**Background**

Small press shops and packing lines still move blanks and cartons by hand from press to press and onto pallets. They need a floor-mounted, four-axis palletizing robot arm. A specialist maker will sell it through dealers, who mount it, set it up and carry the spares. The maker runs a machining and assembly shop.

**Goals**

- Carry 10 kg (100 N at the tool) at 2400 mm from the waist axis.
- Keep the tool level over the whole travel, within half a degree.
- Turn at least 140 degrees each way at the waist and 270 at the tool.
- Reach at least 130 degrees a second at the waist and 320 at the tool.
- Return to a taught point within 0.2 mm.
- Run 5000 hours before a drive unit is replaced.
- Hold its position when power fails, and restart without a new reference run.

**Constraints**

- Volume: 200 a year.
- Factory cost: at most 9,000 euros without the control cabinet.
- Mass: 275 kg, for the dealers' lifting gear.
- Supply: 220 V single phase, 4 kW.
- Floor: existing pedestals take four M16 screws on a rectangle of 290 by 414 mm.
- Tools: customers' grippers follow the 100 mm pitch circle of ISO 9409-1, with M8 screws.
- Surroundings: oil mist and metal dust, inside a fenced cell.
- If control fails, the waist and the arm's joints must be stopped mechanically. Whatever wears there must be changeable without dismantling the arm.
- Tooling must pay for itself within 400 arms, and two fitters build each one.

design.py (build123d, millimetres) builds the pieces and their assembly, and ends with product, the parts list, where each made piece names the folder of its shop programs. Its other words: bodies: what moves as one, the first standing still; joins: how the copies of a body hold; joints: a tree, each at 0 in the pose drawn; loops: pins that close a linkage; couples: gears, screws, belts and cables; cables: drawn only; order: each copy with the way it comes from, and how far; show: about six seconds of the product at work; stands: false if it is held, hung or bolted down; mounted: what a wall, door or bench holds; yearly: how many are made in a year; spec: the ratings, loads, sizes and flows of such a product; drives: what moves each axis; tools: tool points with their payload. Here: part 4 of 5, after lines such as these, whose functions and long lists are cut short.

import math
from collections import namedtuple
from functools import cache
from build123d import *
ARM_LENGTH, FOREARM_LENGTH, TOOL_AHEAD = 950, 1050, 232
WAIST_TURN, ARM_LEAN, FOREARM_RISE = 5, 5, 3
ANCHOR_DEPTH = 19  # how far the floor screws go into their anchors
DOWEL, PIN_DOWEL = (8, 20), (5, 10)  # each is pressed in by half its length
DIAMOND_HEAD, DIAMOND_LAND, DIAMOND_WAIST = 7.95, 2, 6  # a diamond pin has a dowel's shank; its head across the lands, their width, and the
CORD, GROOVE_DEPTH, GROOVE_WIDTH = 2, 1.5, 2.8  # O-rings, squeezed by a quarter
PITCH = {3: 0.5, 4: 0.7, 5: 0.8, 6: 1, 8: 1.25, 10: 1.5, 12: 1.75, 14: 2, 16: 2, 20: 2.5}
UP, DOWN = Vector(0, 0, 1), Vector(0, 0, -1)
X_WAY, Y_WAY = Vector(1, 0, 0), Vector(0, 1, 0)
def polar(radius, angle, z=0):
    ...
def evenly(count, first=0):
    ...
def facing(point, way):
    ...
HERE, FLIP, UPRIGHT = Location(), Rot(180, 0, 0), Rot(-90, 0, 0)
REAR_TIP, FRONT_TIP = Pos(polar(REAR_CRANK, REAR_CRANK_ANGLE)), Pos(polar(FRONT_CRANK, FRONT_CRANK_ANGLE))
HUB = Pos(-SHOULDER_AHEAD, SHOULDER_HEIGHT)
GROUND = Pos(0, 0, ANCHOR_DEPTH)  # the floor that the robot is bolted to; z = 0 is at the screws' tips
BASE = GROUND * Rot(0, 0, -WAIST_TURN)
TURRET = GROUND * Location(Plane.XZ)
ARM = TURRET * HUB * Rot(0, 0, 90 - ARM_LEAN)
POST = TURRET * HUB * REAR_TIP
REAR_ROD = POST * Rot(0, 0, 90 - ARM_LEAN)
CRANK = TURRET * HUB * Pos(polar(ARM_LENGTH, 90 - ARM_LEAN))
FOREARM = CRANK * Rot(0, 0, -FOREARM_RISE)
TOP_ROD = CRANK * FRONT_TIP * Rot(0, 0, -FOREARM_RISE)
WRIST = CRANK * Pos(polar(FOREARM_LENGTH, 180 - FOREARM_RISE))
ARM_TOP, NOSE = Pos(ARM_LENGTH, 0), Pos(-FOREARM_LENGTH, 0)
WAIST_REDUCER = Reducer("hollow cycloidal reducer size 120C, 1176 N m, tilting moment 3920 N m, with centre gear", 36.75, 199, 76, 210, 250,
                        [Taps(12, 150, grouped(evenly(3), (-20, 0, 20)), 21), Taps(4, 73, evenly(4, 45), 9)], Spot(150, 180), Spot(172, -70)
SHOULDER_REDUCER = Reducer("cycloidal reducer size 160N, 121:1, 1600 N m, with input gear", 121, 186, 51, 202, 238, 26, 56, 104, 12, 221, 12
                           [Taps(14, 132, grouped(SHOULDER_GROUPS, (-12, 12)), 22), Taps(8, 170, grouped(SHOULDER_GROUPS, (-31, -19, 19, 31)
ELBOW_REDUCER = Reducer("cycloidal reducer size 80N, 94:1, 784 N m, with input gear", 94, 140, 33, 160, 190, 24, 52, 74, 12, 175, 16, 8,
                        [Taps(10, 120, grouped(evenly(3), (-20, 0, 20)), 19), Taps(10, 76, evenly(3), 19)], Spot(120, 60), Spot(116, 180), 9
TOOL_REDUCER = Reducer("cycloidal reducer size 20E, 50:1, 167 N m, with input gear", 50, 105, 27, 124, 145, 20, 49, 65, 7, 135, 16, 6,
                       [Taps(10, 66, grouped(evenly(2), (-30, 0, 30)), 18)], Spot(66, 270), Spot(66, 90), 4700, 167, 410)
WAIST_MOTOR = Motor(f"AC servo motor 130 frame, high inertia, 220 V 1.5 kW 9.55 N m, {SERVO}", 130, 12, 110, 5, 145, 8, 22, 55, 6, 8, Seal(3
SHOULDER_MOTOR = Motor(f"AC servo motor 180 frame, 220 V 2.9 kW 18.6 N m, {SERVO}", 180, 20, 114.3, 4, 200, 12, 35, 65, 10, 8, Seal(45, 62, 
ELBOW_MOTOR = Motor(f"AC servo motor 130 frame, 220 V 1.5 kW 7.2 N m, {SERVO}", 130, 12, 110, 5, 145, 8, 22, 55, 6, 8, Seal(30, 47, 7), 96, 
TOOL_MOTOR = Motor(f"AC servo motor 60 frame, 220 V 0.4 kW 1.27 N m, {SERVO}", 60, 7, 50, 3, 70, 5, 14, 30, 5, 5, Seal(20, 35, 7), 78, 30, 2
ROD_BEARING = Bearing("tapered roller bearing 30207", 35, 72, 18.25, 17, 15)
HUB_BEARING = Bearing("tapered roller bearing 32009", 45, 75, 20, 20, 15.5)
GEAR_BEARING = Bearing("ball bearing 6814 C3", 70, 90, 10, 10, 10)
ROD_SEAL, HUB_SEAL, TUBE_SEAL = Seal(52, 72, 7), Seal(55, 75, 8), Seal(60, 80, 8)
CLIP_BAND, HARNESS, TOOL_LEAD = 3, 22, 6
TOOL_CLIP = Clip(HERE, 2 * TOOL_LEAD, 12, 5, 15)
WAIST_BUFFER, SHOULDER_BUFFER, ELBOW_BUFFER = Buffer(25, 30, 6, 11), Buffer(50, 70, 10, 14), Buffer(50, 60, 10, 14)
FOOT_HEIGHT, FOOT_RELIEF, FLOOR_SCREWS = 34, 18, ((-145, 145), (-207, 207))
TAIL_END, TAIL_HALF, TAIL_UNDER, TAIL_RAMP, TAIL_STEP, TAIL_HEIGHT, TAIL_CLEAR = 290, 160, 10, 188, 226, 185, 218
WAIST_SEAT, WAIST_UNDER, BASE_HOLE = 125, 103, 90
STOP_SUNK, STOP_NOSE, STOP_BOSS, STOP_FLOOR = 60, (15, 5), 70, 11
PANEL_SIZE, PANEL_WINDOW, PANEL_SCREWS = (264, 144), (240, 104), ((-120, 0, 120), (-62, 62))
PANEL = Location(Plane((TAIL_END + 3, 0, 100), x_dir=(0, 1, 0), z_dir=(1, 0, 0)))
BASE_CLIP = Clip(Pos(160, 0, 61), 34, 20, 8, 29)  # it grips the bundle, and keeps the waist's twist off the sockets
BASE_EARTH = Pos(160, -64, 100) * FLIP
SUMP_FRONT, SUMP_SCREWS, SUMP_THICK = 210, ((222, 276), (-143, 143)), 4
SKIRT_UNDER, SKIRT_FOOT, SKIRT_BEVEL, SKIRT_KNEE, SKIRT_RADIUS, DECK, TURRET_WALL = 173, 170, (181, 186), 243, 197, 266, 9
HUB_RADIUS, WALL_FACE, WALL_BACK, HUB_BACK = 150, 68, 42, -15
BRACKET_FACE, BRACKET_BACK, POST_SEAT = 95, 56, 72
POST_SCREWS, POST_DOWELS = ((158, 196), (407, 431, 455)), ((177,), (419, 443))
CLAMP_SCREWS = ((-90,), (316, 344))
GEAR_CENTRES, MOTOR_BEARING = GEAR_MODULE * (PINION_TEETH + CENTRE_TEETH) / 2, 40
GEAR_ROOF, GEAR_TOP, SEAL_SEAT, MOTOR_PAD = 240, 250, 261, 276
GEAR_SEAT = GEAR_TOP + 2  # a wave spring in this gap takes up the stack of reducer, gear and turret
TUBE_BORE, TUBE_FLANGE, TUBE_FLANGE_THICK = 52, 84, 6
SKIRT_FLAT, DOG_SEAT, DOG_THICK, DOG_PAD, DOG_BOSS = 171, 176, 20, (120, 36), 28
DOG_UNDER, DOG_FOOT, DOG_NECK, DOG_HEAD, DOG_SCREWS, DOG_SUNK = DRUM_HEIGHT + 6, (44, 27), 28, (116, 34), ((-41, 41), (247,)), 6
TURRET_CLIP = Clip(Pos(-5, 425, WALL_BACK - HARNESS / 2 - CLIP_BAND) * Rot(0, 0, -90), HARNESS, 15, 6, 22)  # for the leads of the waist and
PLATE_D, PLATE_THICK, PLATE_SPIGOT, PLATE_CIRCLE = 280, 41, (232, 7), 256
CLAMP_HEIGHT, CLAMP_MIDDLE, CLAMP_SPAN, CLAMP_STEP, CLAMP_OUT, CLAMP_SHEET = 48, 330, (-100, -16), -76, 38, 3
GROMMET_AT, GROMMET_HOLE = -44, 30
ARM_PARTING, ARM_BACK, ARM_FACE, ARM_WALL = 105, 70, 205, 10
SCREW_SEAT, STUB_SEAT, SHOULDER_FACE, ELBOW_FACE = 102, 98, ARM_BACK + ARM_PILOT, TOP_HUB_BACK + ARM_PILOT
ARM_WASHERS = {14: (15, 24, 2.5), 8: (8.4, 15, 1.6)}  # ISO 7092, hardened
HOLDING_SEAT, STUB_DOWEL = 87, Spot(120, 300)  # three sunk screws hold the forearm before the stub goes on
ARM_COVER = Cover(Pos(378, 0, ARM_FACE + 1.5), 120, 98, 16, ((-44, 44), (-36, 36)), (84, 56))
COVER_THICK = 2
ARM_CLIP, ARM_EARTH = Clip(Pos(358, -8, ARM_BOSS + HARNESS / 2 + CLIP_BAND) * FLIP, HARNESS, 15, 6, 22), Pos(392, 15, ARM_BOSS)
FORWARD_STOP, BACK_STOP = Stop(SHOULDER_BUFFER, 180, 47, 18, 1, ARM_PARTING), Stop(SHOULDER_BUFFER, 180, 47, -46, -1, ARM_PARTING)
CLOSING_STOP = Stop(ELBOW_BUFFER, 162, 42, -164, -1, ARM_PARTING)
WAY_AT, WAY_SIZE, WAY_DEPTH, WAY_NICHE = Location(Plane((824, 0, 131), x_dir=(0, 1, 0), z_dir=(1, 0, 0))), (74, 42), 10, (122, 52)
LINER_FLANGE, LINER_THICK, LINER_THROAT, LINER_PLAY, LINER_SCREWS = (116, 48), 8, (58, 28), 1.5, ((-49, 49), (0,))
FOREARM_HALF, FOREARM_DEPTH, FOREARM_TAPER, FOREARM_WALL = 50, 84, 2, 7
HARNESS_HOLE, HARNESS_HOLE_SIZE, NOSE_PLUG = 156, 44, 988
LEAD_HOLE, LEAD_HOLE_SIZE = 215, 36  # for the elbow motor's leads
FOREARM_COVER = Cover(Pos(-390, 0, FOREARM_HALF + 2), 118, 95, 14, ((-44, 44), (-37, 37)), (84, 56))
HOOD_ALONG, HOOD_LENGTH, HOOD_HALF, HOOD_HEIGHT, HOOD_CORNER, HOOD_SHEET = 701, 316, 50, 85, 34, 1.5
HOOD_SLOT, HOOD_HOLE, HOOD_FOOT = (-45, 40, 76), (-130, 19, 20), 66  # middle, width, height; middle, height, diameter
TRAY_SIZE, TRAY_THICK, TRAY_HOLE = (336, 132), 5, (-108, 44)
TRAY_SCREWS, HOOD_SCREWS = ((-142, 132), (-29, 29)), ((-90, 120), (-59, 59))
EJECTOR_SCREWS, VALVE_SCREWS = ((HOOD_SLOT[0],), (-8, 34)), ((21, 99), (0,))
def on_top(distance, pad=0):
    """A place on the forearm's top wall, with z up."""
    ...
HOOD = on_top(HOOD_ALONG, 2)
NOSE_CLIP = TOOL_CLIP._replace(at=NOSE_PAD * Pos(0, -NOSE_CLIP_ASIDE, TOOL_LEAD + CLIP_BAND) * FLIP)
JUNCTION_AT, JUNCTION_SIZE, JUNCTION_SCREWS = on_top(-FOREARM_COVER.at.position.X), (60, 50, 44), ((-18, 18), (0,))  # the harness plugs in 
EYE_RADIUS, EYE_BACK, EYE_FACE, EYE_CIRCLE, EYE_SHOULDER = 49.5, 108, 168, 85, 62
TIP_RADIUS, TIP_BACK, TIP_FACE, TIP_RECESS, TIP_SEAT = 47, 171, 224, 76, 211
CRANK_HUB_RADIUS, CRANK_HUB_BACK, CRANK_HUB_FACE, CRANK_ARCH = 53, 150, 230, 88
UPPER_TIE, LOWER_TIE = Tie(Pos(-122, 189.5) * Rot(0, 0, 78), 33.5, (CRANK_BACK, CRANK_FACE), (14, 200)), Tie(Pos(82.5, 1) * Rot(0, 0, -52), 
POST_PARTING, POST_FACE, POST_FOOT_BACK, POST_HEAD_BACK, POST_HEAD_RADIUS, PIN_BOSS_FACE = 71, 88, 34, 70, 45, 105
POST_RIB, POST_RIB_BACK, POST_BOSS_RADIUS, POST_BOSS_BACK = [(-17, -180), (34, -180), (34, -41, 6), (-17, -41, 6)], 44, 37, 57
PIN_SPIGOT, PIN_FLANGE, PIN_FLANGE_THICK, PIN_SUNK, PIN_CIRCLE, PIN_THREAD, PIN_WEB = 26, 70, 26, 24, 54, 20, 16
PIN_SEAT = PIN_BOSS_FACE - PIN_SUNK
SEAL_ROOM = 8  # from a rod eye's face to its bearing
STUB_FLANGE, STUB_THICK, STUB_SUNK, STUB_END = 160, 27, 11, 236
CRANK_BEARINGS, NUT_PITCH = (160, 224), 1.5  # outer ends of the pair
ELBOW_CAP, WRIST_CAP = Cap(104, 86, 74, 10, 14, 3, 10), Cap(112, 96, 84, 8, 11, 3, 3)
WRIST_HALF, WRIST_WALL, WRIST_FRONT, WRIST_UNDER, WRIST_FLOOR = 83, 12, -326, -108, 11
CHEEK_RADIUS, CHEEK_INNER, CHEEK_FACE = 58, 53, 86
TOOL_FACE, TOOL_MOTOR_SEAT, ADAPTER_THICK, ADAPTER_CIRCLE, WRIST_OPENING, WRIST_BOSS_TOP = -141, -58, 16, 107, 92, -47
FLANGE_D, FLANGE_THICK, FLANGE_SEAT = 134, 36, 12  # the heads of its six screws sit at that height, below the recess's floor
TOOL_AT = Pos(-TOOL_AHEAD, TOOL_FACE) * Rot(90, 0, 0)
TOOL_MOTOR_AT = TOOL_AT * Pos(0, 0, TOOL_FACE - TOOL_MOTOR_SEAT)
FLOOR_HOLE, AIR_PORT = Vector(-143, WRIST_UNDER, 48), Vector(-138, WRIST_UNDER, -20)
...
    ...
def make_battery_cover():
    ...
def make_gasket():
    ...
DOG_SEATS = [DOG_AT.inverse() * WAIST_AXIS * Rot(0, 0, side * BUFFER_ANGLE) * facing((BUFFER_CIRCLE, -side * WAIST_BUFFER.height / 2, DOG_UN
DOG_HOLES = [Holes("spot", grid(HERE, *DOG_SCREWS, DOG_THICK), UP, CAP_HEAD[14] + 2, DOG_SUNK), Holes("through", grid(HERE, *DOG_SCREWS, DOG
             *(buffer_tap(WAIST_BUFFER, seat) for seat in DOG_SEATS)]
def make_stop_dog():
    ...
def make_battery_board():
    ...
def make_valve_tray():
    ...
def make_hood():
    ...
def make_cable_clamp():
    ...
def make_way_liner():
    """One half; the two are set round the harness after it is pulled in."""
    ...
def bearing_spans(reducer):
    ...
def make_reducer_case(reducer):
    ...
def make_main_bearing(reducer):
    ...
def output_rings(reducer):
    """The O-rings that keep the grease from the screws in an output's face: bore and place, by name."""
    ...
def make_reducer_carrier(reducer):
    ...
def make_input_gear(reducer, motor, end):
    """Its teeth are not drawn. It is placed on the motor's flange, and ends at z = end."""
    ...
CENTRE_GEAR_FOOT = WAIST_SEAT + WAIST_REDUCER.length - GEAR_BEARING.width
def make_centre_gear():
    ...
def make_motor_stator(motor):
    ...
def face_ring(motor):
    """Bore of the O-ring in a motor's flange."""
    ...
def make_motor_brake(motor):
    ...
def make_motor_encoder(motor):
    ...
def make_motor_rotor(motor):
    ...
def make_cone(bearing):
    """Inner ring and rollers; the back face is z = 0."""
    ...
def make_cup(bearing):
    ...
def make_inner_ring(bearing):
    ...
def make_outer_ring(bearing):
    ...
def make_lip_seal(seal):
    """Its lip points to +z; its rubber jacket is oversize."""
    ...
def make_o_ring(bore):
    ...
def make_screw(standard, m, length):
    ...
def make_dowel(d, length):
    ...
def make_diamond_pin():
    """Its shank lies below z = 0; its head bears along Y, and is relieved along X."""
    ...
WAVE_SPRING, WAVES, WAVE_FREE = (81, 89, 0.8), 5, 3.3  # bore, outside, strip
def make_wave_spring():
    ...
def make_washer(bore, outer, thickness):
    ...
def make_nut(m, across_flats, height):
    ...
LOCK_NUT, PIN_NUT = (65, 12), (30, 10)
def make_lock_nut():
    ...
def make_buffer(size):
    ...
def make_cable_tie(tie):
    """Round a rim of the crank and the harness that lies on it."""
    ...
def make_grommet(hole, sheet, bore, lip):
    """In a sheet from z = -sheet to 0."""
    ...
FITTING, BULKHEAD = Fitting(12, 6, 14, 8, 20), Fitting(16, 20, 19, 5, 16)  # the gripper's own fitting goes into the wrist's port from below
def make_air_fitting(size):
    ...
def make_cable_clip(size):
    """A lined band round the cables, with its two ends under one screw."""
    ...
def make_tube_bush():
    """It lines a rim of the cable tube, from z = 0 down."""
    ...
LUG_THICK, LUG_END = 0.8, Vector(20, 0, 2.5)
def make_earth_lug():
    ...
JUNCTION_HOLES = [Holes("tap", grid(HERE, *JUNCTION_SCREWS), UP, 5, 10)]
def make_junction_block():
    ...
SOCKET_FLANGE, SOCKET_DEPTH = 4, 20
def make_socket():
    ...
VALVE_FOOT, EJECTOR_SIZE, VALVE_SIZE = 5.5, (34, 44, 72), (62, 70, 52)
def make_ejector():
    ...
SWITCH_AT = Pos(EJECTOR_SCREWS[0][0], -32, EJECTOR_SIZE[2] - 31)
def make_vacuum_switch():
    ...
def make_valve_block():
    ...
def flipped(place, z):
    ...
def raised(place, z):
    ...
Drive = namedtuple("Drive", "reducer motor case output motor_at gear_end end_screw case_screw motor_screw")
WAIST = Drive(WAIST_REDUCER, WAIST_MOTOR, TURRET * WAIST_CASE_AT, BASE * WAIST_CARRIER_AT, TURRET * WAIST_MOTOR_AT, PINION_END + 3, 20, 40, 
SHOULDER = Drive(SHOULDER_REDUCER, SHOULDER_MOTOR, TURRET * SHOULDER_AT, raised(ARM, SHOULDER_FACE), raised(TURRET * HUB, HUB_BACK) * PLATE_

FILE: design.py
ELBOW = Drive(ELBOW_REDUCER, ELBOW_MOTOR, FOREARM * ELBOW_AT, raised(ARM * ARM_TOP, ELBOW_FACE), FOREARM * ELBOW_MOTOR_AT * Rot(0, 0, -90), 86, 45, 40, 25)
TOOL = Drive(TOOL_REDUCER, TOOL_MOTOR, WRIST * TOOL_AT, WRIST * TOOL_AT, WRIST * TOOL_MOTOR_AT, 70, 50, 30, 16)
DRIVES = {"Waist": WAIST, "Shoulder": SHOULDER, "Elbow": ELBOW, "Tool": TOOL}
PLATE_AT, TRAY_TOP = raised(TURRET * HUB, HUB_BACK), raised(FOREARM * HOOD, TRAY_THICK)
PANEL_AT = raised(BASE * PANEL, GASKET_THICK)
PANEL_TOP = raised(PANEL_AT, PANEL_THICK)
BATTERY_TOP = raised(PANEL_TOP * BOARD_AT, COVER_THICK)
BOARD = flipped(BATTERY_TOP, -STANDOFF[1])
CLAMP_AT = TURRET * Pos(0, CLAMP_MIDDLE, WALL_FACE - 2)
ELBOW_CAP_AT = raised(CRANK, CRANK_HUB_FACE) * Rot(0, 0, 30)
WRIST_SIDES = [WRIST, WRIST * FLIP]
FOREARM_COVERS = [FOREARM * side * FOREARM_COVER.at for side in (HERE, FLIP)]
CRANK_PIN_SEAT = TIP_BACK + PIN_SUNK
# The four rod pins: at the post, the crank's rear tip, its front tip, and the wrist.
PINS = [raised(POST, PIN_SEAT), flipped(CRANK * REAR_TIP, CRANK_PIN_SEAT), flipped(CRANK * FRONT_TIP, CRANK_PIN_SEAT) * Rot(0, 0, CRANK_PINS[0][1]), raised(WRIST * FRONT_TIP, PIN_SEAT)]
ROD_BEARINGS = [place for pin in PINS for place in (raised(pin, PIN_BEARINGS[0]), flipped(pin, PIN_BEARINGS[1]))]
ROD_SEALS = [place for pin in PINS for place in (raised(pin, PIN_EYE + 0.5), flipped(pin, PIN_BEARINGS[1] + SEAL_ROOM - 0.5))]
HUB_BEARINGS = [raised(CRANK, CRANK_BEARINGS[0]), flipped(CRANK, CRANK_BEARINGS[1]), *(raised(side, WRIST_BEARING_END - HUB_BEARING.width) for side in WRIST_SIDES)]
HUB_SEALS = [raised(CRANK, CRANK_HUB_BACK + 1), *(raised(side, CHEEK_INNER + 1) for side in WRIST_SIDES)]
GEAR_BEARINGS = [raised(GROUND, CENTRE_GEAR_FOOT), raised(GROUND, GEAR_ROOF)]
TUBE_RIMS = [flipped(BASE, WAIST_SEAT - TUBE_FLANGE_THICK), raised(BASE, DECK)]
LEAD_CLIPS, TOOL_CLIPS = [(TURRET, TURRET_CLIP), (ARM, ARM_CLIP)], [(FOREARM, NOSE_CLIP), (WRIST, WRIST_CLIP)]
DOG, LINERS = TURRET * DOG_AT, [ARM * WAY_AT * Rot(0, 0, angle) for angle in evenly(2)]
SHOULDER_SEATS = [ARM * buffer_seat(stop) for stop in (FORWARD_STOP, BACK_STOP)]
ELBOW_SEATS = [ARM * ARM_TOP * buffer_seat(CLOSING_STOP), *(FOREARM * buffer_seat(stop) for stop in FOREARM_STOPS)]
EARTHS = [BASE * BASE_EARTH, ARM * ARM_EARTH]
JUNCTION = raised(FOREARM * JUNCTION_AT, -FOREARM_WALL - 1)
HARNESS_ENTRY = FOREARM * on_top(HARNESS_HOLE)
TOOL_AIR = WRIST * facing(AIR_PORT + Y_WAY * (WRIST_FLOOR + 2), Y_WAY)
FLOOR_SEAT, FLOOR_WASHER, EARTH_WASHER = FOOT_HEIGHT - 1, (17, 30, 3), (6.4, 11, 0.7)


def on_ring(place, circle, angles, z=0):
    return [place * Pos(polar(circle / 2, angle, z)) for angle in angles]


def on_grid(place, xs, ys, z=0):
    return [place * Pos(x, y, z) for x in xs for y in ys]

def turned_over(places):
    return [place * FLIP for place in places]


def on_taps(place, taps, z):
    return on_ring(place, taps.circle, taps.angles, z)


def on_spot(place, spot, z=0):
    return place * Pos(polar(spot.circle / 2, spot.angle, z))


# Dowels: two at the post, one under the crank's stub.
DOWELS = [*on_grid(TURRET, *POST_DOWELS, POST_SEAT), on_spot(ARM * ARM_TOP, STUB_DOWEL, STUB_SEAT)]
# A reducer's output is centred by its rim and clocked by a diamond pin, whose relief faces the axis.
DIAMOND_PINS = [on_spot(drive.output, drive.reducer.dowel) * Rot(0, 0, drive.reducer.dowel.angle) for drive in DRIVES.values()]
CAP, BUTTON, GRUB = "ISO4762", "ISO7380", "ISO4026"  # screws in moving links go in with thread locker, plugs with thread sealant
Screws = namedtuple("Screws", "standard m length places")
SCREWS = {
    "Floor screw": Screws(CAP, 16, FLOOR_SEAT + FLOOR_WASHER[2] + ANCHOR_DEPTH, on_grid(BASE, *FLOOR_SCREWS, FLOOR_SEAT + FLOOR_WASHER[2])),
    "Waist carrier screw": Screws(CAP, 12, 40, on_taps(WAIST.output, CARRIER_SCREWS, WAIST_SEAT - WAIST_UNDER)),
    "Tube screw": Screws(CAP, 4, 12, on_taps(WAIST.output, TUBE_SCREWS, TUBE_FLANGE_THICK)),
    "Bottom plate screw": Screws(BUTTON, 4, 10, turned_over(on_grid(BASE, *SUMP_SCREWS, TAIL_UNDER - SUMP_THICK))),
    "Connector plate screw": Screws(CAP, 5, 16, on_grid(PANEL_TOP, *PANEL_SCREWS)),
    "Socket screw": Screws(CAP, 4, 8, [place for at in SOCKETS for place in on_grid(PANEL_TOP * at, *SOCKET_SCREWS, SOCKET_FLANGE)]),
    "Board screw": Screws(BUTTON, 3, 6, on_grid(BOARD, *BOARD_SCREWS, BOARD_THICK)),
    "Battery cover screw": Screws(CAP, 4, 6, on_grid(BATTERY_TOP, *BATTERY_COVER.screws)),
    "Stop pin screw": Screws(CAP, 8, 25, [flipped(BASE * STOP_AT, -STOP_SUNK - STOP_FLOOR)]),
    "Clip screw": Screws(CAP, BASE_CLIP.screw, 16, [raised(BASE * clip_foot(BASE_CLIP), CLIP_BAND)]),
    "Lead clip screw": Screws(CAP, ARM_CLIP.screw, 12, [raised(link * clip_foot(clip), CLIP_BAND) for link, clip in LEAD_CLIPS]),
    "Bonding screw": Screws(CAP, 6, 10, [raised(place, EARTH_WASHER[2] + LUG_THICK) for place in EARTHS]),
    "Earth screw": Screws(CAP, 6, 16, [PANEL_TOP * Pos(EARTH_STUD)]),
    "Motor plate screw": Screws(CAP, 8, 45, turned_over(on_ring(PLATE_AT, PLATE_CIRCLE, PLATE_ANGLES, PLATE_SUNK - PLATE_THICK))),
    "Post screw": Screws(CAP, 8, 50, turned_over(on_grid(TURRET, *POST_SCREWS, POST_FOOT_BACK))),
    "Clamp screw": Screws(CAP, 6, 12, on_grid(TURRET, *CLAMP_SCREWS, WALL_FACE - 2 + CLAMP_SHEET)),
    "Large arm screw": Screws(CAP, 14, 45, on_taps(ARM, SHOULDER_REDUCER.taps[0], SCREW_SEAT + ARM_WASHERS[14][2])),
    "Small arm screw": Screws(CAP, 8, 40, on_taps(ARM, SHOULDER_REDUCER.taps[1], SCREW_SEAT + ARM_WASHERS[8][2])),
    "Holding screw": Screws(CAP, 10, 30, on_taps(ARM * ARM_TOP, HOLDING_SCREWS, HOLDING_SEAT)),
    "Stub screw": Screws(CAP, 10, 60, on_taps(ARM * ARM_TOP, ELBOW_SCREWS, STUB_TOP - STUB_SUNK)),
    "Arm cover screw": Screws(CAP, 5, 12, on_grid(ARM * ARM_COVER.at, *ARM_COVER.screws, COVER_THICK)),
    "Forearm cover screw": Screws(CAP, 5, 10, [place for cover in FOREARM_COVERS for place in on_grid(cover, *FOREARM_COVER.screws, COVER_THICK)]),
    "Junction screw": Screws(CAP, 5, 16, on_grid(FOREARM * JUNCTION_AT, *JUNCTION_SCREWS)),
    "Dog screw": Screws(CAP, 14, 40, on_grid(DOG, *DOG_SCREWS, DOG_THICK - DOG_SUNK)),
    "Liner screw": Screws(CAP, 5, 16, on_grid(ARM * WAY_AT, *LINER_SCREWS, LINER_THICK)),
    "Tool clip screw": Screws(CAP, TOOL_CLIP.screw, 12, [raised(link * clip_foot(clip), CLIP_BAND) for link, clip in TOOL_CLIPS]),
    "Tray screw": Screws(CAP, 5, 12, on_grid(TRAY_TOP, *TRAY_SCREWS)),
    "Hood screw": Screws(BUTTON, 4, 6, on_grid(TRAY_TOP, *HOOD_SCREWS, HOOD_SHEET)),
    "Valve screw": Screws(CAP, 4, 10, [*on_grid(TRAY_TOP, *EJECTOR_SCREWS, VALVE_FOOT), *on_grid(TRAY_TOP, *VALVE_SCREWS, VALVE_FOOT)]),
    "Shaft set screw": Screws(GRUB, 10, 20, [FOREARM * facing((-FOREARM_LENGTH, -SHAFT_FLAT - 20, 0), -Y_WAY)]),
    "Adapter screw": Screws(CAP, 5, 20, turned_over(on_ring(TOOL.motor_at, ADAPTER_CIRCLE, ADAPTER_ANGLES, TOOL_MOTOR_SEAT - WRIST_BOSS_TOP))),
    "Flange screw": Screws(CAP, 10, 25, on_taps(TOOL.output, TOOL_SCREWS, FLANGE_SEAT)),
    "Post pin screw": Screws(CAP, 8, 40, turned_over(on_ring(PINS[0], PIN_CIRCLE, evenly(6), POST_BOSS_BACK - PIN_SEAT))),
    "Crank pin screw": Screws(CAP, 8, 30, turned_over([place for pin in PINS[1:3] for place in on_ring(pin, PIN_CIRCLE, evenly(6), -PIN_WEB)])),
    "Wrist pin screw": Screws(CAP, 8, 25, turned_over(on_ring(PINS[3], PIN_CIRCLE, evenly(6), POST_HEAD_BACK + 2 - PIN_SEAT))),
    "Elbow cap screw": Screws(CAP, 5, 16, on_ring(ELBOW_CAP_AT, ELBOW_CAP.circle, evenly(6), CAP_WEB)),
    "Wrist cap screw": Screws(CAP, 5, 16, [place for side in WRIST_SIDES for place in on_ring(side, WRIST_CAP.circle, evenly(6), CHEEK_FACE + CAP_WEB)]),
    # Each reducer has an inlet and an outlet for its grease, on opposite sides of its discs: waist (its outlet is the drain plug), shoulder, elbow, tool.
    "Gear grease plug": Screws(GRUB, 10, 10, [TURRET * facing(WAIST_PLUG - Y_WAY, Y_WAY), PLATE_AT * Pos(PLATE_PLUG) * FLIP, on_spot(ARM, SHOULDER_REDUCER.way, ARM_PARTING),
                                              on_spot(ARM * ARM_TOP, ELBOW_REDUCER.way, STUB_SEAT), FOREARM * Pos(ELBOW_DRAIN) * FLIP,
                                              on_spot(TOOL.motor_at, ADAPTER_PLUG) * FLIP, on_spot(TOOL.output, TOOL_REDUCER.way, FLANGE_SEAT)]),
    "Waist drain plug": Screws(GRUB, 12, 12, [raised(BASE * DRAIN_AT, -0.5)]),
    "Hub grease plug": Screws(GRUB, 6, 8, [raised(CRANK * CRANK_PLUG, -1)]),
    "Drain plug": Screws(GRUB, 10, 10, [FOREARM * facing(NOSE_DRAIN + Y_WAY * 0.5, -Y_WAY)]),
    "Eye grease plug": Screws(GRUB, 6, 8, [link * facing((x, 1 - EYE_RADIUS, EYE_MIDDLE), -Y_WAY) for link, x in ((REAR_ROD, 0), (REAR_ROD, ARM_LENGTH), (TOP_ROD, 0), (TOP_ROD, -FOREARM_LENGTH))]),
}
O_RINGS = {"Tube O-ring": (TUBE_GROOVES[0][0], raised(GROUND, WAIST_SEAT + TUBE_RING)), "Motor plate O-ring": (PLATE_GROOVES[0][0], raised(PLATE_AT, sum(PLATE_GROOVES[0][1:]) / 2)),
           "Adapter O-ring": (ADAPTER_GROOVES[0][0], raised(TOOL.motor_at, sum(ADAPTER_GROOVES[0][1:]) / 2))}
for axis, drive in DRIVES.items():
    reducer, motor = drive.reducer, drive.motor
    SCREWS[f"{axis} case screw"] = Screws(CAP, reducer.screw, drive.case_screw, on_ring(drive.case, reducer.circle, evenly(reducer.count), reducer.thick - reducer.seat))
    SCREWS[f"{axis} motor screw"] = Screws(CAP, motor.screw, drive.motor_screw, turned_over(on_ring(drive.motor_at, motor.circle, evenly(4, 45), -motor.flange)))
    SCREWS[f"{axis} gear screw"] = Screws(CAP, motor.end_screw, drive.end_screw, [raised(drive.motor_at, drive.gear_end)])
    O_RINGS[f"{axis} case O-ring"] = (reducer.spigot - 2 * GROOVE_DEPTH, raised(drive.case, -reducer.seat - 6))
    O_RINGS[f"{axis} motor O-ring"] = (face_ring(motor), raised(drive.motor_at, CORD / 2 - GROOVE_DEPTH))
    O_RINGS.update({f"{axis} {name} O-ring": (size, raised(drive.output * place, CORD / 2 - GROOVE_DEPTH)) for name, (size, place) in output_rings(reducer).items()})


def copies(piece, places):
    return [place * piece for place in places]


def screws(name):
    return copies(make_screw(*SCREWS[name][:3]), SCREWS[name].places)


def o_ring(name):
    bore, place = O_RINGS[name]
    return place * make_o_ring(bore)


def shaft_seal(drive):
    return raised(drive.motor_at, drive.motor.pilot - drive.motor.seal.width) * make_lip_seal(drive.motor.seal)


def main_bearings(drive):
    return copies(make_main_bearing(drive.reducer), [raised(drive.case, z) for z, _ in bearing_spans(drive.reducer)])


if __name__ == "__main__":
    assembly = Compound(children=[
        BASE * make_base(),  # Base-1
        *screws("Floor screw"),  # Floor screw
        *copies(make_washer(*FLOOR_WASHER), on_grid(BASE, *FLOOR_SCREWS, FLOOR_SEAT)),  # Floor washer
        BASE * STOP_AT * make_stop_pin(),  # Stop pin-1
        *screws("Stop pin screw"),  # Stop pin screw
        raised(BASE, TAIL_UNDER - SUMP_THICK) * make_bottom_plate(),  # Bottom plate-1
        *screws("Bottom plate screw"),  # Bottom plate screw
        BASE * PANEL * make_gasket(),  # Gasket-1
        PANEL_AT * make_connector_plate(),  # Connector plate-1
        *screws("Connector plate screw"),  # Connector plate screw
        PANEL_TOP * SOCKETS[0] * make_socket(),  # Power socket-1
        PANEL_TOP * SOCKETS[1] * make_socket(),  # Signal socket-1
        *screws("Socket screw"),  # Socket screw
        PANEL_TOP * BOARD_AT * make_battery_cover(),  # Battery cover-1
        *screws("Battery cover screw"),  # Battery cover screw
        *copies(make_washer(3, *STANDOFF), turned_over(on_grid(BATTERY_TOP, *BOARD_SCREWS))),  # Standoff
        BOARD * make_battery_board(),  # Battery board-1
        *screws("Board screw"),  # Board screw
        *screws("Earth screw"),  # Earth screw
        PANEL_AT * Pos(EARTH_STUD) * FLIP * make_washer(*EARTH_WASHER),  # Earth washer-1
        flipped(PANEL_AT * Pos(EARTH_STUD), -EARTH_WASHER[2]) * make_nut(6, 10, 5.2),  # Earth nut-1
        PANEL_TOP * Pos(AIR_INLET) * make_air_fitting(BULKHEAD),  # Air inlet-1
        PANEL_AT * Pos(AIR_INLET) * FLIP * make_nut(BULKHEAD.m, BULKHEAD.flats, BULKHEAD.hexagon),  # Air inlet nut-1
        TOOL_AIR * make_air_fitting(FITTING),  # Air fitting-1
        BASE * BASE_CLIP.at * make_cable_clip(BASE_CLIP),  # Cable clip-1
        *screws("Clip screw"),  # Clip screw
        *copies(make_cable_clip(ARM_CLIP), [link * clip.at for link, clip in LEAD_CLIPS]),  # Lead clip
        *screws("Lead clip screw"),  # Lead clip screw
        *copies(make_washer(*EARTH_WASHER), EARTHS),  # Bonding washer
        *copies(make_earth_lug(), [raised(place, EARTH_WASHER[2]) for place in EARTHS]),  # Earth lug
        *screws("Bonding screw"),  # Bonding screw
        raised(BASE, WAIST_SEAT) * make_cable_tube(),  # Cable tube-1
        o_ring("Tube O-ring"),  # Tube O-ring-1
        *copies(make_tube_bush(), TUBE_RIMS),  # Tube bush
        *screws("Tube screw"),  # Tube screw
        *screws("Waist carrier screw"),  # Waist carrier screw
        WAIST.case * make_reducer_case(WAIST_REDUCER),  # Waist reducer case-1
        WAIST.output * make_reducer_carrier(WAIST_REDUCER),  # Waist reducer carrier-1
        *main_bearings(WAIST),  # Waist main bearing
        WAIST.motor_at * make_motor_stator(WAIST_MOTOR),  # Waist stator-1
        WAIST.motor_at * make_motor_rotor(WAIST_MOTOR),  # Waist rotor-1
        WAIST.motor_at * make_motor_brake(WAIST_MOTOR),  # Waist brake-1
        WAIST.motor_at * make_motor_encoder(WAIST_MOTOR),  # Waist encoder-1
        shaft_seal(WAIST),  # Waist shaft seal-1
        o_ring("Waist case O-ring"),  # Waist case O-ring-1
        o_ring("Waist grease way O-ring"),  # Waist grease way O-ring-1
        o_ring("Waist motor O-ring"),  # Waist motor O-ring-1
        *screws("Waist case screw"),  # Waist case screw
        *screws("Waist motor screw"),  # Waist motor screw
        *screws("Waist gear screw"),  # Waist gear screw
        GROUND * Rot(0, 0, MOTOR_BEARING) * make_centre_gear(),  # Centre gear-1
        *copies(make_inner_ring(GEAR_BEARING), GEAR_BEARINGS),  # Gear bearing inner
        *copies(make_outer_ring(GEAR_BEARING), GEAR_BEARINGS),  # Gear bearing outer
        raised(GROUND, GEAR_TOP) * make_wave_spring(),  # Wave spring-1
        WAIST.motor_at * make_pinion(),  # Pinion-1
        raised(WAIST.motor_at, PINION_END) * make_washer(9, 28, 3),  # Pinion washer-1
        TURRET * make_turret(),  # Turret-1
        flipped(GROUND, SEAL_SEAT) * make_lip_seal(TUBE_SEAL),  # Tube seal-1
        DOG * make_stop_dog(),  # Stop dog-1
        *screws("Dog screw"),  # Dog screw
        *copies(make_buffer(WAIST_BUFFER), [DOG * seat for seat in DOG_SEATS]),  # Buffer
        CLAMP_AT * make_cable_clamp(),  # Cable clamp-1
        *screws("Clamp screw"),  # Clamp screw
        CLAMP_AT * Pos(GROMMET_AT, 0, CLAMP_OUT) * make_grommet(GROMMET_HOLE, CLAMP_SHEET, HARNESS, 8),  # Harness grommet-1
        POST * make_post(),  # Post-1
        *screws("Post screw"),  # Post screw
        *copies(make_dowel(*DOWEL), [raised(place, -DOWEL[1] / 2) for place in DOWELS]),  # Dowel
        *copies(make_diamond_pin(), DIAMOND_PINS),  # Diamond pin
        PLATE_AT * make_motor_plate(),  # Motor plate-1
        o_ring("Motor plate O-ring"),  # Motor plate O-ring-1
        *screws("Motor plate screw"),  # Motor plate screw
        SHOULDER.case * make_reducer_case(SHOULDER_REDUCER),  # Shoulder reducer case-1
        SHOULDER.output * make_reducer_carrier(SHOULDER_REDUCER),  # Shoulder reducer carrier-1
        *main_bearings(SHOULDER),  # Shoulder main bearing
        SHOULDER.motor_at * make_input_gear(SHOULDER_REDUCER, SHOULDER_MOTOR, SHOULDER.gear_end),  # Shoulder input gear-1
        SHOULDER.motor_at * make_motor_stator(SHOULDER_MOTOR),  # Shoulder stator-1
        SHOULDER.motor_at * make_motor_rotor(SHOULDER_MOTOR),  # Shoulder rotor-1
        SHOULDER.motor_at * make_motor_brake(SHOULDER_MOTOR),  # Shoulder brake-1
        SHOULDER.motor_at * make_motor_encoder(SHOULDER_MOTOR),  # Shoulder encoder-1
        shaft_seal(SHOULDER),  # Shoulder shaft seal-1
        o_ring("Shoulder case O-ring"),  # Shoulder case O-ring-1
        o_ring("Shoulder bore O-ring"),  # Shoulder bore O-ring-1
        o_ring("Shoulder grease way O-ring"),  # Shoulder grease way O-ring-1
        o_ring("Shoulder motor O-ring"),  # Shoulder motor O-ring-1
        *screws("Shoulder case screw"),  # Shoulder case screw
        *screws("Shoulder motor screw"),  # Shoulder motor screw
        *screws("Shoulder gear screw"),  # Shoulder gear screw
        ARM * make_lower_arm(),  # Lower arm-1
        *screws("Large arm screw"),  # Large arm screw
        *screws("Small arm screw"),  # Small arm screw
        *copies(make_washer(*ARM_WASHERS[14]), on_taps(ARM, SHOULDER_REDUCER.taps[0], SCREW_SEAT)),  # Large arm washer
        *copies(make_washer(*ARM_WASHERS[8]), on_taps(ARM, SHOULDER_REDUCER.taps[1], SCREW_SEAT)),  # Small arm washer
        *copies(make_buffer(SHOULDER_BUFFER), SHOULDER_SEATS),  # Shoulder buffer
        *copies(make_buffer(ELBOW_BUFFER), ELBOW_SEATS),  # Elbow buffer
        *copies(make_way_liner(), LINERS),  # Way liner
        *screws("Liner screw"),  # Liner screw
        *screws("Holding screw"),  # Holding screw
        ARM * ARM_COVER.at * make_arm_cover(),  # Arm cover-1
        *screws("Arm cover screw"),  # Arm cover screw
        ARM * ARM_TOP * make_crank_stub(),  # Crank stub-1
        *screws("Stub screw"),  # Stub screw
        raised(CRANK, CRANK_BEARINGS[0] + HUB_BEARING.cone) * make_stub_spacer(),  # Stub spacer-1
        raised(CRANK, CRANK_BEARINGS[1] - HUB_BEARING.cone - SETTING_SHIM) * make_washer(*STUB_SHIM),  # Stub shim-1
        ELBOW.case * make_reducer_case(ELBOW_REDUCER),  # Elbow reducer case-1
        ELBOW.output * make_reducer_carrier(ELBOW_REDUCER),  # Elbow reducer carrier-1
        *main_bearings(ELBOW),  # Elbow main bearing
        ELBOW.motor_at * make_input_gear(ELBOW_REDUCER, ELBOW_MOTOR, ELBOW.gear_end),  # Elbow input gear-1
        ELBOW.motor_at * make_motor_stator(ELBOW_MOTOR),  # Elbow stator-1
        ELBOW.motor_at * make_motor_rotor(ELBOW_MOTOR),  # Elbow rotor-1
        ELBOW.motor_at * make_motor_brake(ELBOW_MOTOR),  # Elbow brake-1
        ELBOW.motor_at * make_motor_encoder(ELBOW_MOTOR),  # Elbow encoder-1
        shaft_seal(ELBOW),  # Elbow shaft seal-1
        o_ring("Elbow case O-ring"),  # Elbow case O-ring-1
        o_ring("Elbow bore O-ring"),  # Elbow bore O-ring-1
        o_ring("Elbow grease way O-ring"),  # Elbow grease way O-ring-1
        o_ring("Elbow motor O-ring"),  # Elbow motor O-ring-1
        *screws("Elbow case screw"),  # Elbow case screw
        *screws("Elbow motor screw"),  # Elbow motor screw
        *screws("Elbow gear screw"),  # Elbow gear screw
        FOREARM * make_forearm(),  # Forearm-1
        *copies(make_forearm_cover(), FOREARM_COVERS),  # Forearm cover
        *screws("Forearm cover screw"),  # Forearm cover screw
        JUNCTION * make_junction_block(),  # Junction block-1
        *screws("Junction screw"),  # Junction screw
        FOREARM * HOOD * make_valve_tray(),  # Valve tray-1
        *screws("Tray screw"),  # Tray screw
        TRAY_TOP * make_ejector(),  # Ejector-1
        TRAY_TOP * SWITCH_AT * make_vacuum_switch(),  # Vacuum switch-1
        TRAY_TOP * make_valve_block(),  # Valve block-1
        *screws("Valve screw"),  # Valve screw
        TRAY_TOP * make_hood(),  # Hood-1
        *screws("Hood screw"),  # Hood screw

        TRAY_TOP * Location(Plane.XZ) * Pos(*HOOD_HOLE[:2], HOOD_HALF) * make_grommet(HOOD_HOLE[2], HOOD_SHEET, 15, 3),  # Hood grommet-1
        FOREARM * flipped(Pos(-LEAD_HOLE, 0), -FOREARM_HALF) * make_grommet(LEAD_HOLE_SIZE, FOREARM_WALL, 26, 3),  # Lead grommet-1
        HARNESS_ENTRY * make_grommet(HARNESS_HOLE_SIZE, FOREARM_WALL + 1, HARNESS, 3),  # Forearm grommet-1
        TRAY_TOP * Pos(TRAY_HOLE[0], 0) * make_grommet(TRAY_HOLE[1], TRAY_THICK, 38, 2),  # Tray grommet-1
        FOREARM * NOSE * make_wrist_shaft(),  # Wrist shaft-1
        *screws("Shaft set screw"),  # Shaft set screw
        *copies(make_seal_spacer(), [raised(side, FOREARM_HALF + 1) for side in WRIST_SIDES]),  # Seal spacer
        *copies(make_washer(*SHIM), [raised(side, WRIST_BEARING_END) for side in WRIST_SIDES]),  # Shim
        WRIST * make_wrist_housing(),  # Wrist housing-1
        *copies(make_wrist_cap(), [raised(side, CHEEK_FACE) for side in WRIST_SIDES]),  # Wrist cap
        *screws("Wrist cap screw"),  # Wrist cap screw
        *copies(make_cable_clip(TOOL_CLIP), [link * clip.at for link, clip in TOOL_CLIPS]),  # Tool clip
        *screws("Tool clip screw"),  # Tool clip screw
        TOOL.motor_at * make_motor_adapter(),  # Motor adapter-1
        o_ring("Adapter O-ring"),  # Adapter O-ring-1
        *screws("Adapter screw"),  # Adapter screw
        TOOL.case * make_reducer_case(TOOL_REDUCER),  # Tool reducer case-1
        TOOL.output * make_reducer_carrier(TOOL_REDUCER),  # Tool reducer carrier-1
        *main_bearings(TOOL),  # Tool main bearing
        TOOL.motor_at * make_input_gear(TOOL_REDUCER, TOOL_MOTOR, TOOL.gear_end),  # Tool input gear-1
        TOOL.motor_at * make_motor_stator(TOOL_MOTOR),  # Tool stator-1
        TOOL.motor_at * make_motor_rotor(TOOL_MOTOR),  # Tool rotor-1
        TOOL.motor_at * make_motor_brake(TOOL_MOTOR),  # Tool brake-1
        TOOL.motor_at * make_motor_encoder(TOOL_MOTOR),  # Tool encoder-1
        shaft_seal(TOOL),  # Tool shaft seal-1
        o_ring("Tool case O-ring"),  # Tool case O-ring-1
        o_ring("Tool bore O-ring"),  # Tool bore O-ring-1
        o_ring("Tool grease way O-ring"),  # Tool grease way O-ring-1
        o_ring("Tool motor O-ring"),  # Tool motor O-ring-1
        *screws("Tool case screw"),  # Tool case screw
        *screws("Tool motor screw"),  # Tool motor screw
        *screws("Tool gear screw"),  # Tool gear screw
        TOOL.output * make_tool_flange(),  # Tool flange-1
        *screws("Flange screw"),  # Flange screw
        CRANK * make_crank(),  # Crank-1
        ELBOW_CAP_AT * make_elbow_cap(),  # Elbow cap-1
        *screws("Elbow cap screw"),  # Elbow cap screw
        raised(CRANK, CRANK_BEARINGS[1]) * make_lock_nut(),  # Lock nut-1
        *copies(make_cone(HUB_BEARING), HUB_BEARINGS),  # Hub bearing cone
        *copies(make_cup(HUB_BEARING), HUB_BEARINGS),  # Hub bearing cup
        *copies(make_lip_seal(HUB_SEAL), HUB_SEALS),  # Hub seal
        REAR_ROD * make_rear_rod(),  # Rear rod-1
        TOP_ROD * make_top_rod(),  # Top rod-1
        *copies(make_rod_pin(), PINS),  # Rod pin
        *copies(make_dowel(*PIN_DOWEL), [on_spot(pin, PIN_CLOCK, -PIN_DOWEL[1] / 2) for pin in PINS]),  # Pin dowel
        *copies(make_pin_spacer(), [raised(pin, PIN_BEARINGS[0] + ROD_BEARING.cone) for pin in PINS]),  # Pin spacer
        *copies(make_washer(*PIN_SHIM), [raised(pin, PIN_BEARINGS[1] - ROD_BEARING.cone - SETTING_SHIM) for pin in PINS]),  # Pin shim
        *screws("Post pin screw"),  # Post pin screw
        *screws("Crank pin screw"),  # Crank pin screw
        *screws("Wrist pin screw"),  # Wrist pin screw
        *copies(make_cone(ROD_BEARING), ROD_BEARINGS),  # Rod bearing cone
        *copies(make_cup(ROD_BEARING), ROD_BEARINGS),  # Rod bearing cup
        *copies(make_lip_seal(ROD_SEAL), ROD_SEALS),  # Rod seal
        *copies(make_seal_collar(), [raised(pin, PIN_BEARINGS[1]) for pin in PINS]),  # Seal collar
        *copies(make_nut(PIN_THREAD, *PIN_NUT), [raised(pin, PIN_BEARINGS[1] + COLLAR_THICK) for pin in PINS]),  # Pin nut
        *screws("Gear grease plug"),  # Gear grease plug
        *screws("Waist drain plug"),  # Waist drain plug
        *screws("Hub grease plug"),  # Hub grease plug
        CRANK * UPPER_TIE.at * make_cable_tie(UPPER_TIE),  # Upper cable tie-1
        CRANK * LOWER_TIE.at * make_cable_tie(LOWER_TIE),  # Lower cable tie-1
        *screws("Drain plug"),  # Drain plug
        *screws("Eye grease plug"),  # Eye grease plug
    ])


# ================================================================ the product
def each(name, *numbers):
    return [f"{name}-{k}" for k in numbers or range(1, len(SCREWS[name].places) + 1)]


def one(*names):
    return [f"{name}-1" for name in names]


def all_screws(*names):
    return [copy for name in names for copy in each(name)]


def xyz(vector):
    return [round(v, 3) for v in Vector(vector)]


def made(name, material, finish, **more):
    return {name: {"folder": name.lower().replace(" ", "_"), "material": material, "finish": finish, **more}}


def bought(name, what, finish="steel", **more):
    return {name: {"bought": what, "finish": finish, **more}}


def thread(male, d, start, end, pitch=None):
    return {"male": male, "d": d, "pitch": pitch or PITCH[d], "from": xyz(start), "to": xyz(end)}


def tapped(table):
    return [thread(False, row.d, mouth, mouth - row.out * row.depth) for row in table if row.kind.startswith("tap") for mouth in row.mouths]


def drive_pieces(axis, drive):
    reducer, motor = drive.reducer, drive.motor
    unit = lambda part, name, finish, grams, **more: bought(f"{axis} {part}", name, finish, material="steel", grams=round(grams), **more)
    taps = tapped([circled("tap", t.m, HERE, t.circle, t.angles, 0, -t.depth) for t in reducer.taps])
    end = [thread(False, motor.end_screw, UP * motor.reach, UP * (motor.reach - 2.5 * motor.end_screw))]
    gear = bought("Centre gear", reducer.name, material="steel", grams=2300) if drive is WAIST else unit("input gear", reducer.name, "steel", 0.03 * reducer.grams)
    return {**unit("reducer case", reducer.name, "steel", 0.3 * reducer.grams), **unit("reducer carrier", reducer.name, "steel", 0.63 * reducer.grams, threads=taps),
            **unit("main bearing", reducer.name, "steel", 0.02 * reducer.grams), **gear,
            **unit("stator", motor.name, BLACK, 0.56 * motor.grams), **unit("rotor", motor.name, "steel", 0.24 * motor.grams, threads=end),
            **unit("brake", motor.name, BLACK, 0.16 * motor.grams), **unit("encoder", motor.name, BLACK, 0.04 * motor.grams),
            **bought(f"{axis} shaft seal", motor.name, "black rubber", material="rubber FKM", grams=round(motor.seal.outer / 4))}


def two_rings(inner, outer, bearing, grams):
    return {**bought(inner, bearing.name, material="bearing steel 100Cr6", grams=0.6 * grams), **bought(outer, bearing.name, material="bearing steel 100Cr6", grams=0.4 * grams)}


def lip_seal(name, seal):
    return bought(name, f"radial lip seal {seal.bore}x{seal.outer}x{seal.width}", "black rubber", material="rubber NBR", grams=round(seal.outer / 3))


def stop_buffer(name, size, shore, grams):
    return bought(name, f"polyurethane stop buffer {size.d}x{size.height}, {shore} Shore A, steel ends, M{size.screw} stud", "black plastic", material="steel", grams=grams, threads=[thread(True, size.screw, UP * 0, DOWN * size.stud)])


BLUE, WHITE, BLACK, OXIDE = "#62b0dc paint", "#e9e9ec paint", "#1b1b1d paint", "blackened steel"
IRON, BAR, ALLOY, SHEET = "cast iron", "aluminium 6061-T6", "alloy steel 42CrMo4", "steel DC01"
LIGHT_CASTING = "aluminium A356"  # in temper T6
PIECES = {
    **made("Base", IRON, BLUE, threads=tapped(BASE_TABLE)),
    **made("Turret", "ductile iron", BLUE, threads=tapped(TURRET_HOLES)),
    **made("Lower arm", LIGHT_CASTING, BLUE, threads=tapped(ARM_HOLES + ARM_JIG_HOLES)),
    **made("Forearm", LIGHT_CASTING, WHITE, threads=tapped(FOREARM_HOLES)),
    **made("Wrist housing", LIGHT_CASTING, WHITE, threads=tapped(WRIST_HOLES)),
    **made("Crank", LIGHT_CASTING, WHITE), **made("Rear rod", LIGHT_CASTING, WHITE), **made("Top rod", LIGHT_CASTING, WHITE), **made("Post", LIGHT_CASTING, WHITE),
    **made("Rod pin", ALLOY, OXIDE, threads=[thread(True, PIN_THREAD, UP * PIN_GROOVES[0][2], UP * PIN_END)]),
    **made("Crank stub", ALLOY, OXIDE, threads=[thread(True, HUB_BEARING.bore, UP * STUB_GROOVES[0][2], UP * STUB_END, NUT_PITCH)]),
    **made("Seal collar", ALLOY, OXIDE), **made("Wrist shaft", ALLOY, OXIDE), **made("Seal spacer", ALLOY, OXIDE), **made("Stop pin", ALLOY, "zinc steel", threads=tapped(STOP_HOLES)),
    **made("Pin spacer", "steel C45", OXIDE), **made("Stub spacer", "steel C45", OXIDE), **made("Stop dog", "structural steel S355", "zinc steel", threads=tapped(DOG_HOLES)), **made("Way liner", "PA12", "black plastic"),
    **made("Tool flange", BAR, "aluminium"), **made("Cable tube", "steel C45", OXIDE), **made("Pinion", "case-hardening steel 16MnCr5", "steel"),
    **made("Elbow cap", BAR, BLACK), **made("Wrist cap", BAR, BLACK), **made("Motor plate", BAR, "aluminium"), **made("Motor adapter", BAR, "aluminium"),
    **made("Arm cover", SHEET, BLUE), **made("Forearm cover", SHEET, BLUE), **made("Cable clamp", "mild steel S235", BLUE), **made("Hood", SHEET, WHITE), **made("Valve tray", "aluminium 5052-H32", "aluminium"),
    **made("Bottom plate", "mild steel S235", BLACK), **made("Battery cover", SHEET, "zinc steel"), **made("Connector plate", "mild steel S235", "zinc steel", threads=tapped(PANEL_HOLES)), **made("Gasket", "rubber NBR", "black rubber"), **made("Battery board", "FR4", "green"),
    **{name: piece for axis, drive in DRIVES.items() for name, piece in drive_pieces(axis, drive).items()},
    **{name: {"bought": f"{s.standard} M{s.m}x{s.length}", "finish": "zinc steel" if s.standard == GRUB else OXIDE} for name, s in SCREWS.items()},
    **{name: {"bought": f"ORING {bore:g}x{CORD}"} for name, (bore, _) in O_RINGS.items()},
    **two_rings("Rod bearing cone", "Rod bearing cup", ROD_BEARING, 330), **two_rings("Hub bearing cone", "Hub bearing cup", HUB_BEARING, 340), **two_rings("Gear bearing inner", "Gear bearing outer", GEAR_BEARING, 135),
    **lip_seal("Rod seal", ROD_SEAL), **lip_seal("Hub seal", HUB_SEAL), **lip_seal("Tube seal", TUBE_SEAL),
    **bought("Floor washer", "ISO7089 M16", OXIDE), **bought("Earth nut", "ISO4032 M6"), **bought("Dowel", "ISO2338 8x20"), **bought("Pin dowel", "ISO2338 5x10"), **bought("Standoff", "STANDOFF M3x10"),
    **bought("Diamond pin", f"diamond locating pin, hardened, shank {DOWEL[0]} m6, head {DIAMOND_HEAD}, {DOWEL[1]} long", material="steel", grams=6.4),
    **bought("Pin shim", f"bearing setting shims {ROD_BEARING.bore}x{PIN_ABUTMENT}, picked to suit", material="steel", grams=1.9),
    **bought("Stub shim", f"bearing setting shims {HUB_BEARING.bore}x{STUB_ABUTMENT}, picked to suit", material="steel", grams=1.7),
    **bought("Large arm washer", "ISO 7092 washer 15x24x2.5, 300 HV", OXIDE, material="steel", grams=5.4), **bought("Small arm washer", "ISO 7092 washer 8.4x15x1.6, 300 HV", OXIDE, material="steel", grams=1.5),
    **bought("Wave spring", f"wave washer for a 90 mm bearing, 81x89x{WAVE_SPRING[2]}, {WAVES} waves, {WAVE_FREE} high when free, 250 N at {GEAR_SEAT - GEAR_TOP}", material="spring steel", grams=5, flexible=True),
    **bought("Upper cable tie", "cable tie 4.8 x 250", "black plastic", material="PA6", grams=1.5, flexible=True), **bought("Lower cable tie", "cable tie 4.8 x 360", "black plastic", material="PA6", grams=2, flexible=True),
    **bought("Pinion washer", "ISO 7094 wide washer 9x28x3", OXIDE, material="steel", grams=13), **bought("Shim", "bearing setting shim 68x75x0.5", material="steel", grams=3),
    **bought("Pin nut", "all-metal self-locking thin nut M20", OXIDE, material="steel", grams=35, threads=[thread(False, PIN_THREAD, UP * 0, UP * PIN_NUT[1])]),
    **bought("Lock nut", "bearing lock nut KMK 9 with locking insert, M45x1.5", material="steel", grams=140, threads=[thread(False, HUB_BEARING.bore, UP * 0, UP * LOCK_NUT[1], NUT_PITCH)]),
    **stop_buffer("Buffer", WAIST_BUFFER, 95, 26), **stop_buffer("Shoulder buffer", SHOULDER_BUFFER, 95, 245), **stop_buffer("Elbow buffer", ELBOW_BUFFER, 80, 220),
    **bought("Harness grommet", "split clamping grommet 30/22", "black rubber", material="rubber CR", grams=10),
    **bought("Hood grommet", "split grommet 20/15", "black rubber", material="rubber CR", grams=3), **bought("Lead grommet", "split grommet 36/26", "black rubber", material="rubber CR", grams=9),
    **bought("Forearm grommet", "split clamping grommet 44/22", "black rubber", material="rubber CR", grams=18), **bought("Tray grommet", "grommet 44/38", "black rubber", material="rubber CR", grams=7),
    **{name: piece for washer in ("Earth washer", "Bonding washer") for name, piece in bought(washer, "DIN 6798 toothed lock washer for M6", "zinc steel", material="steel", grams=0.4).items()},
    **bought("Earth lug", "ring terminal M6 for 2.5 mm2", "nickel", material="copper", grams=2), **bought("Tube bush", "nylon cable bush for a 52 mm bore", "black plastic", material="PA6", grams=7),
    **bought("Air fitting", "push-in fitting M12 for 8 mm tube", "nickel", material="brass", grams=15, threads=[thread(True, FITTING.m, UP * 0, DOWN * FITTING.thread)]),
    **bought("Air inlet", "push-in bulkhead union M16x1 for 8 mm tube", "nickel", material="brass", grams=35, threads=[thread(True, BULKHEAD.m, UP * 0, DOWN * BULKHEAD.thread, 1)]),
    **bought("Air inlet nut", "panel nut M16x1", "nickel", material="brass", grams=5, threads=[thread(False, BULKHEAD.m, UP * 0, UP * BULKHEAD.hexagon, 1)]),
    **bought("Cable clip", "rubber-lined P-clip DIN 3016, 34 x 20", "zinc steel", material="steel", grams=40),
    **bought("Lead clip", "rubber-lined P-clip DIN 3016, 22 x 15", "zinc steel", material="steel", grams=18), **bought("Tool clip", "rubber-lined P-clip DIN 3016, 12 x 12", "zinc steel", material="steel", grams=8),
    **bought("Junction block", "plug-in terminal block with seven keyed sockets, 500 V 16 A and air", "black plastic", material="PBT", grams=150, threads=tapped(JUNCTION_HOLES)),
    **bought("Power socket", "heavy-duty connector 10 B with two levers, 18 poles and earth, 500 V 16 A, keyed", "grey paint", material="aluminium", grams=190),
    **bought("Signal socket", "heavy-duty connector 10 B with two levers, 42 poles 250 V 10 A, keyed", "grey paint", material="aluminium", grams=170),
    **bought("Ejector", "vacuum ejector 24 V with digital vacuum switch", "black plastic", material="PBT", grams=160),
    **bought("Vacuum switch", "vacuum ejector 24 V with digital vacuum switch", "#b9bdc2 plastic", material="PBT", grams=45),
    **bought("Valve block", "manifold with two 3/2 solenoid valves 24 V 2.5 W", "aluminium", material="aluminium", grams=380),
}


def motor_body(axis):
    return one(f"{axis} stator", f"{axis} brake", f"{axis} encoder", f"{axis} shaft seal", f"{axis} motor O-ring") + each(f"{axis} motor screw")


def case_body(axis):
    return one(f"{axis} reducer case", f"{axis} case O-ring") + each(f"{axis} main bearing", 1, 2) + each(f"{axis} case screw") + motor_body(axis)


def on_output(axis):
    return [f"{axis} {name} O-ring" for name in output_rings(DRIVES[axis].reducer)]


def output_dowel(axis):
    return each("Diamond pin", 1 + list(DRIVES).index(axis))


def output_body(axis):
    return one(f"{axis} reducer carrier", *on_output(axis)) + output_dowel(axis)


def washers(name):
    return each(f"{name} washer", *range(1, len(SCREWS[f"{name} screw"].places) + 1))


def clipped(name, k):
    return each(name, k) + each(f"{name} screw", k)


def bonded(k):
    return each("Bonding washer", k) + each("Earth lug", k) + each("Bonding screw", k)


def rotor_body(axis):
    return one(f"{axis} rotor", f"{axis} gear screw", *(("Pinion", "Pinion washer") if axis == "Waist" else (f"{axis} input gear",)))


def pin_body(k):
    return each("Rod pin", k) + each("Pin dowel", k) + each("Rod bearing cone", 2 * k - 1, 2 * k) + each("Pin spacer", k) + each("Pin shim", k) + each("Seal collar", k) + each("Pin nut", k)


def eye_body(k):
    return each("Rod bearing cup", 2 * k - 1, 2 * k) + each("Rod seal", 2 * k - 1, 2 * k)


BODIES = {
    "base": one("Base"),
    "turret": [*one("Turret", "Tube seal", "Cable clamp", "Harness grommet", "Post", "Motor plate", "Motor plate O-ring"), *case_body("Waist"), *case_body("Shoulder"), *pin_body(1), *each("Buffer", 1, 2), *each("Dowel", 1, 2),
               *one("Wave spring", "Stop dog"), *clipped("Lead clip", 1), *each("Gear bearing outer", 2), *each("Gear grease plug", 1, 2), *all_screws("Dog screw", "Clamp screw", "Post screw", "Motor plate screw", "Post pin screw")],
    "centre gear": [*one("Centre gear"), *each("Gear bearing inner", 1, 2)],
    "lower arm": [*one("Lower arm", "Arm cover", "Crank stub", "Stub spacer", "Stub shim", "Lock nut"), *output_body("Shoulder"), *output_body("Elbow"), *each("Hub bearing cone", 1, 2), *each("Gear grease plug", 3, 4),
                  *each("Shoulder buffer", 1, 2), *each("Elbow buffer", 1), *each("Way liner", 1, 2), *each("Dowel", 3), *clipped("Lead clip", 2), *bonded(2), *washers("Large arm"), *washers("Small arm"),
                  *all_screws("Large arm screw", "Small arm screw", "Holding screw", "Stub screw", "Liner screw", "Arm cover screw")],
    "forearm": [*each("Forearm cover", 1, 2), *one("Forearm", "Valve tray", "Ejector", "Vacuum switch", "Valve block", "Hood", "Hood grommet", "Lead grommet", "Forearm grommet", "Tray grommet", "Wrist shaft"), *case_body("Elbow"), *each("Seal spacer", 1, 2), *each("Hub bearing cone", 3, 4),
                *one("Junction block"), *each("Elbow buffer", 2, 3), *clipped("Tool clip", 1), *each("Gear grease plug", 5), *all_screws("Forearm cover screw", "Junction screw", "Tray screw", "Valve screw", "Hood screw", "Shaft set screw", "Drain plug")],
    "wrist": [*one("Wrist housing", "Motor adapter", "Adapter O-ring"), *case_body("Tool"), *pin_body(4), *each("Wrist cap", 1, 2), *each("Shim", 1, 2), *each("Hub bearing cup", 3, 4), *each("Hub seal", 2, 3), *one("Air fitting"),
              *each("Gear grease plug", 6), *clipped("Tool clip", 2), *all_screws("Adapter screw", "Wrist cap screw", "Wrist pin screw")],
    "flange": [*one("Tool flange"), *output_body("Tool"), *each("Flange screw"), *each("Gear grease plug", 7)],
    "crank": [*one("Crank", "Elbow cap", "Hub seal", "Upper cable tie", "Lower cable tie"), *each("Hub bearing cup", 1, 2), *pin_body(2), *pin_body(3), *all_screws("Crank pin screw", "Elbow cap screw", "Hub grease plug")],
    "rear rod": [*one("Rear rod"), *eye_body(1), *eye_body(2), *each("Eye grease plug", 1, 2)],
    "top rod": [*one("Top rod"), *eye_body(3), *eye_body(4), *each("Eye grease plug", 3, 4)],
    **{f"{axis.lower()} rotor": rotor_body(axis) for axis in DRIVES},
}


def pressed(pieces, into):
    return [[piece, into, "press"] for piece in pieces]


JOINS = [
    ["Upper cable tie-1", "Crank-1", "tie"], ["Lower cable tie-1", "Crank-1", "tie"],
    *pressed(each("Standoff", 1, 2, 3, 4), "Battery cover-1"), *pressed(each("Tube bush", 1, 2), "Cable tube-1"),
    *pressed(each("Dowel", 1, 2) + one("Tube seal"), "Turret-1"), *pressed(each("Dowel", 3), "Lower arm-1"),
    *[join for axis in DRIVES for join in pressed(output_dowel(axis), f"{axis} reducer carrier-1")], *pressed(each("Gear bearing inner", 1, 2), "Centre gear-1"),
    *pressed(each("Hub bearing cup", 1, 2) + one("Hub seal"), "Crank-1"), *pressed(each("Hub bearing cone", 3, 4), "Wrist shaft-1"), *pressed(each("Hub seal", 2, 3), "Wrist housing-1"),
    *[join for k in (1, 2, 3, 4) for join in (*pressed(each("Rod bearing cone", 2 * k - 1, 2 * k) + each("Pin dowel", k), f"Rod pin-{k}"), *pressed(eye_body(k), "Rear rod-1" if k < 3 else "Top rod-1"))],
]
NEAR, FAR = -Y_WAY, Y_WAY


def hinge(name, on, moves, place, axis, **more):
    return {"name": name, "type": "hinge", "on": on, "moves": moves, "at": xyz(place.position), "axis": xyz(axis), **more}


ELBOW_OPENED = FOREARM_RISE - ARM_LEAN
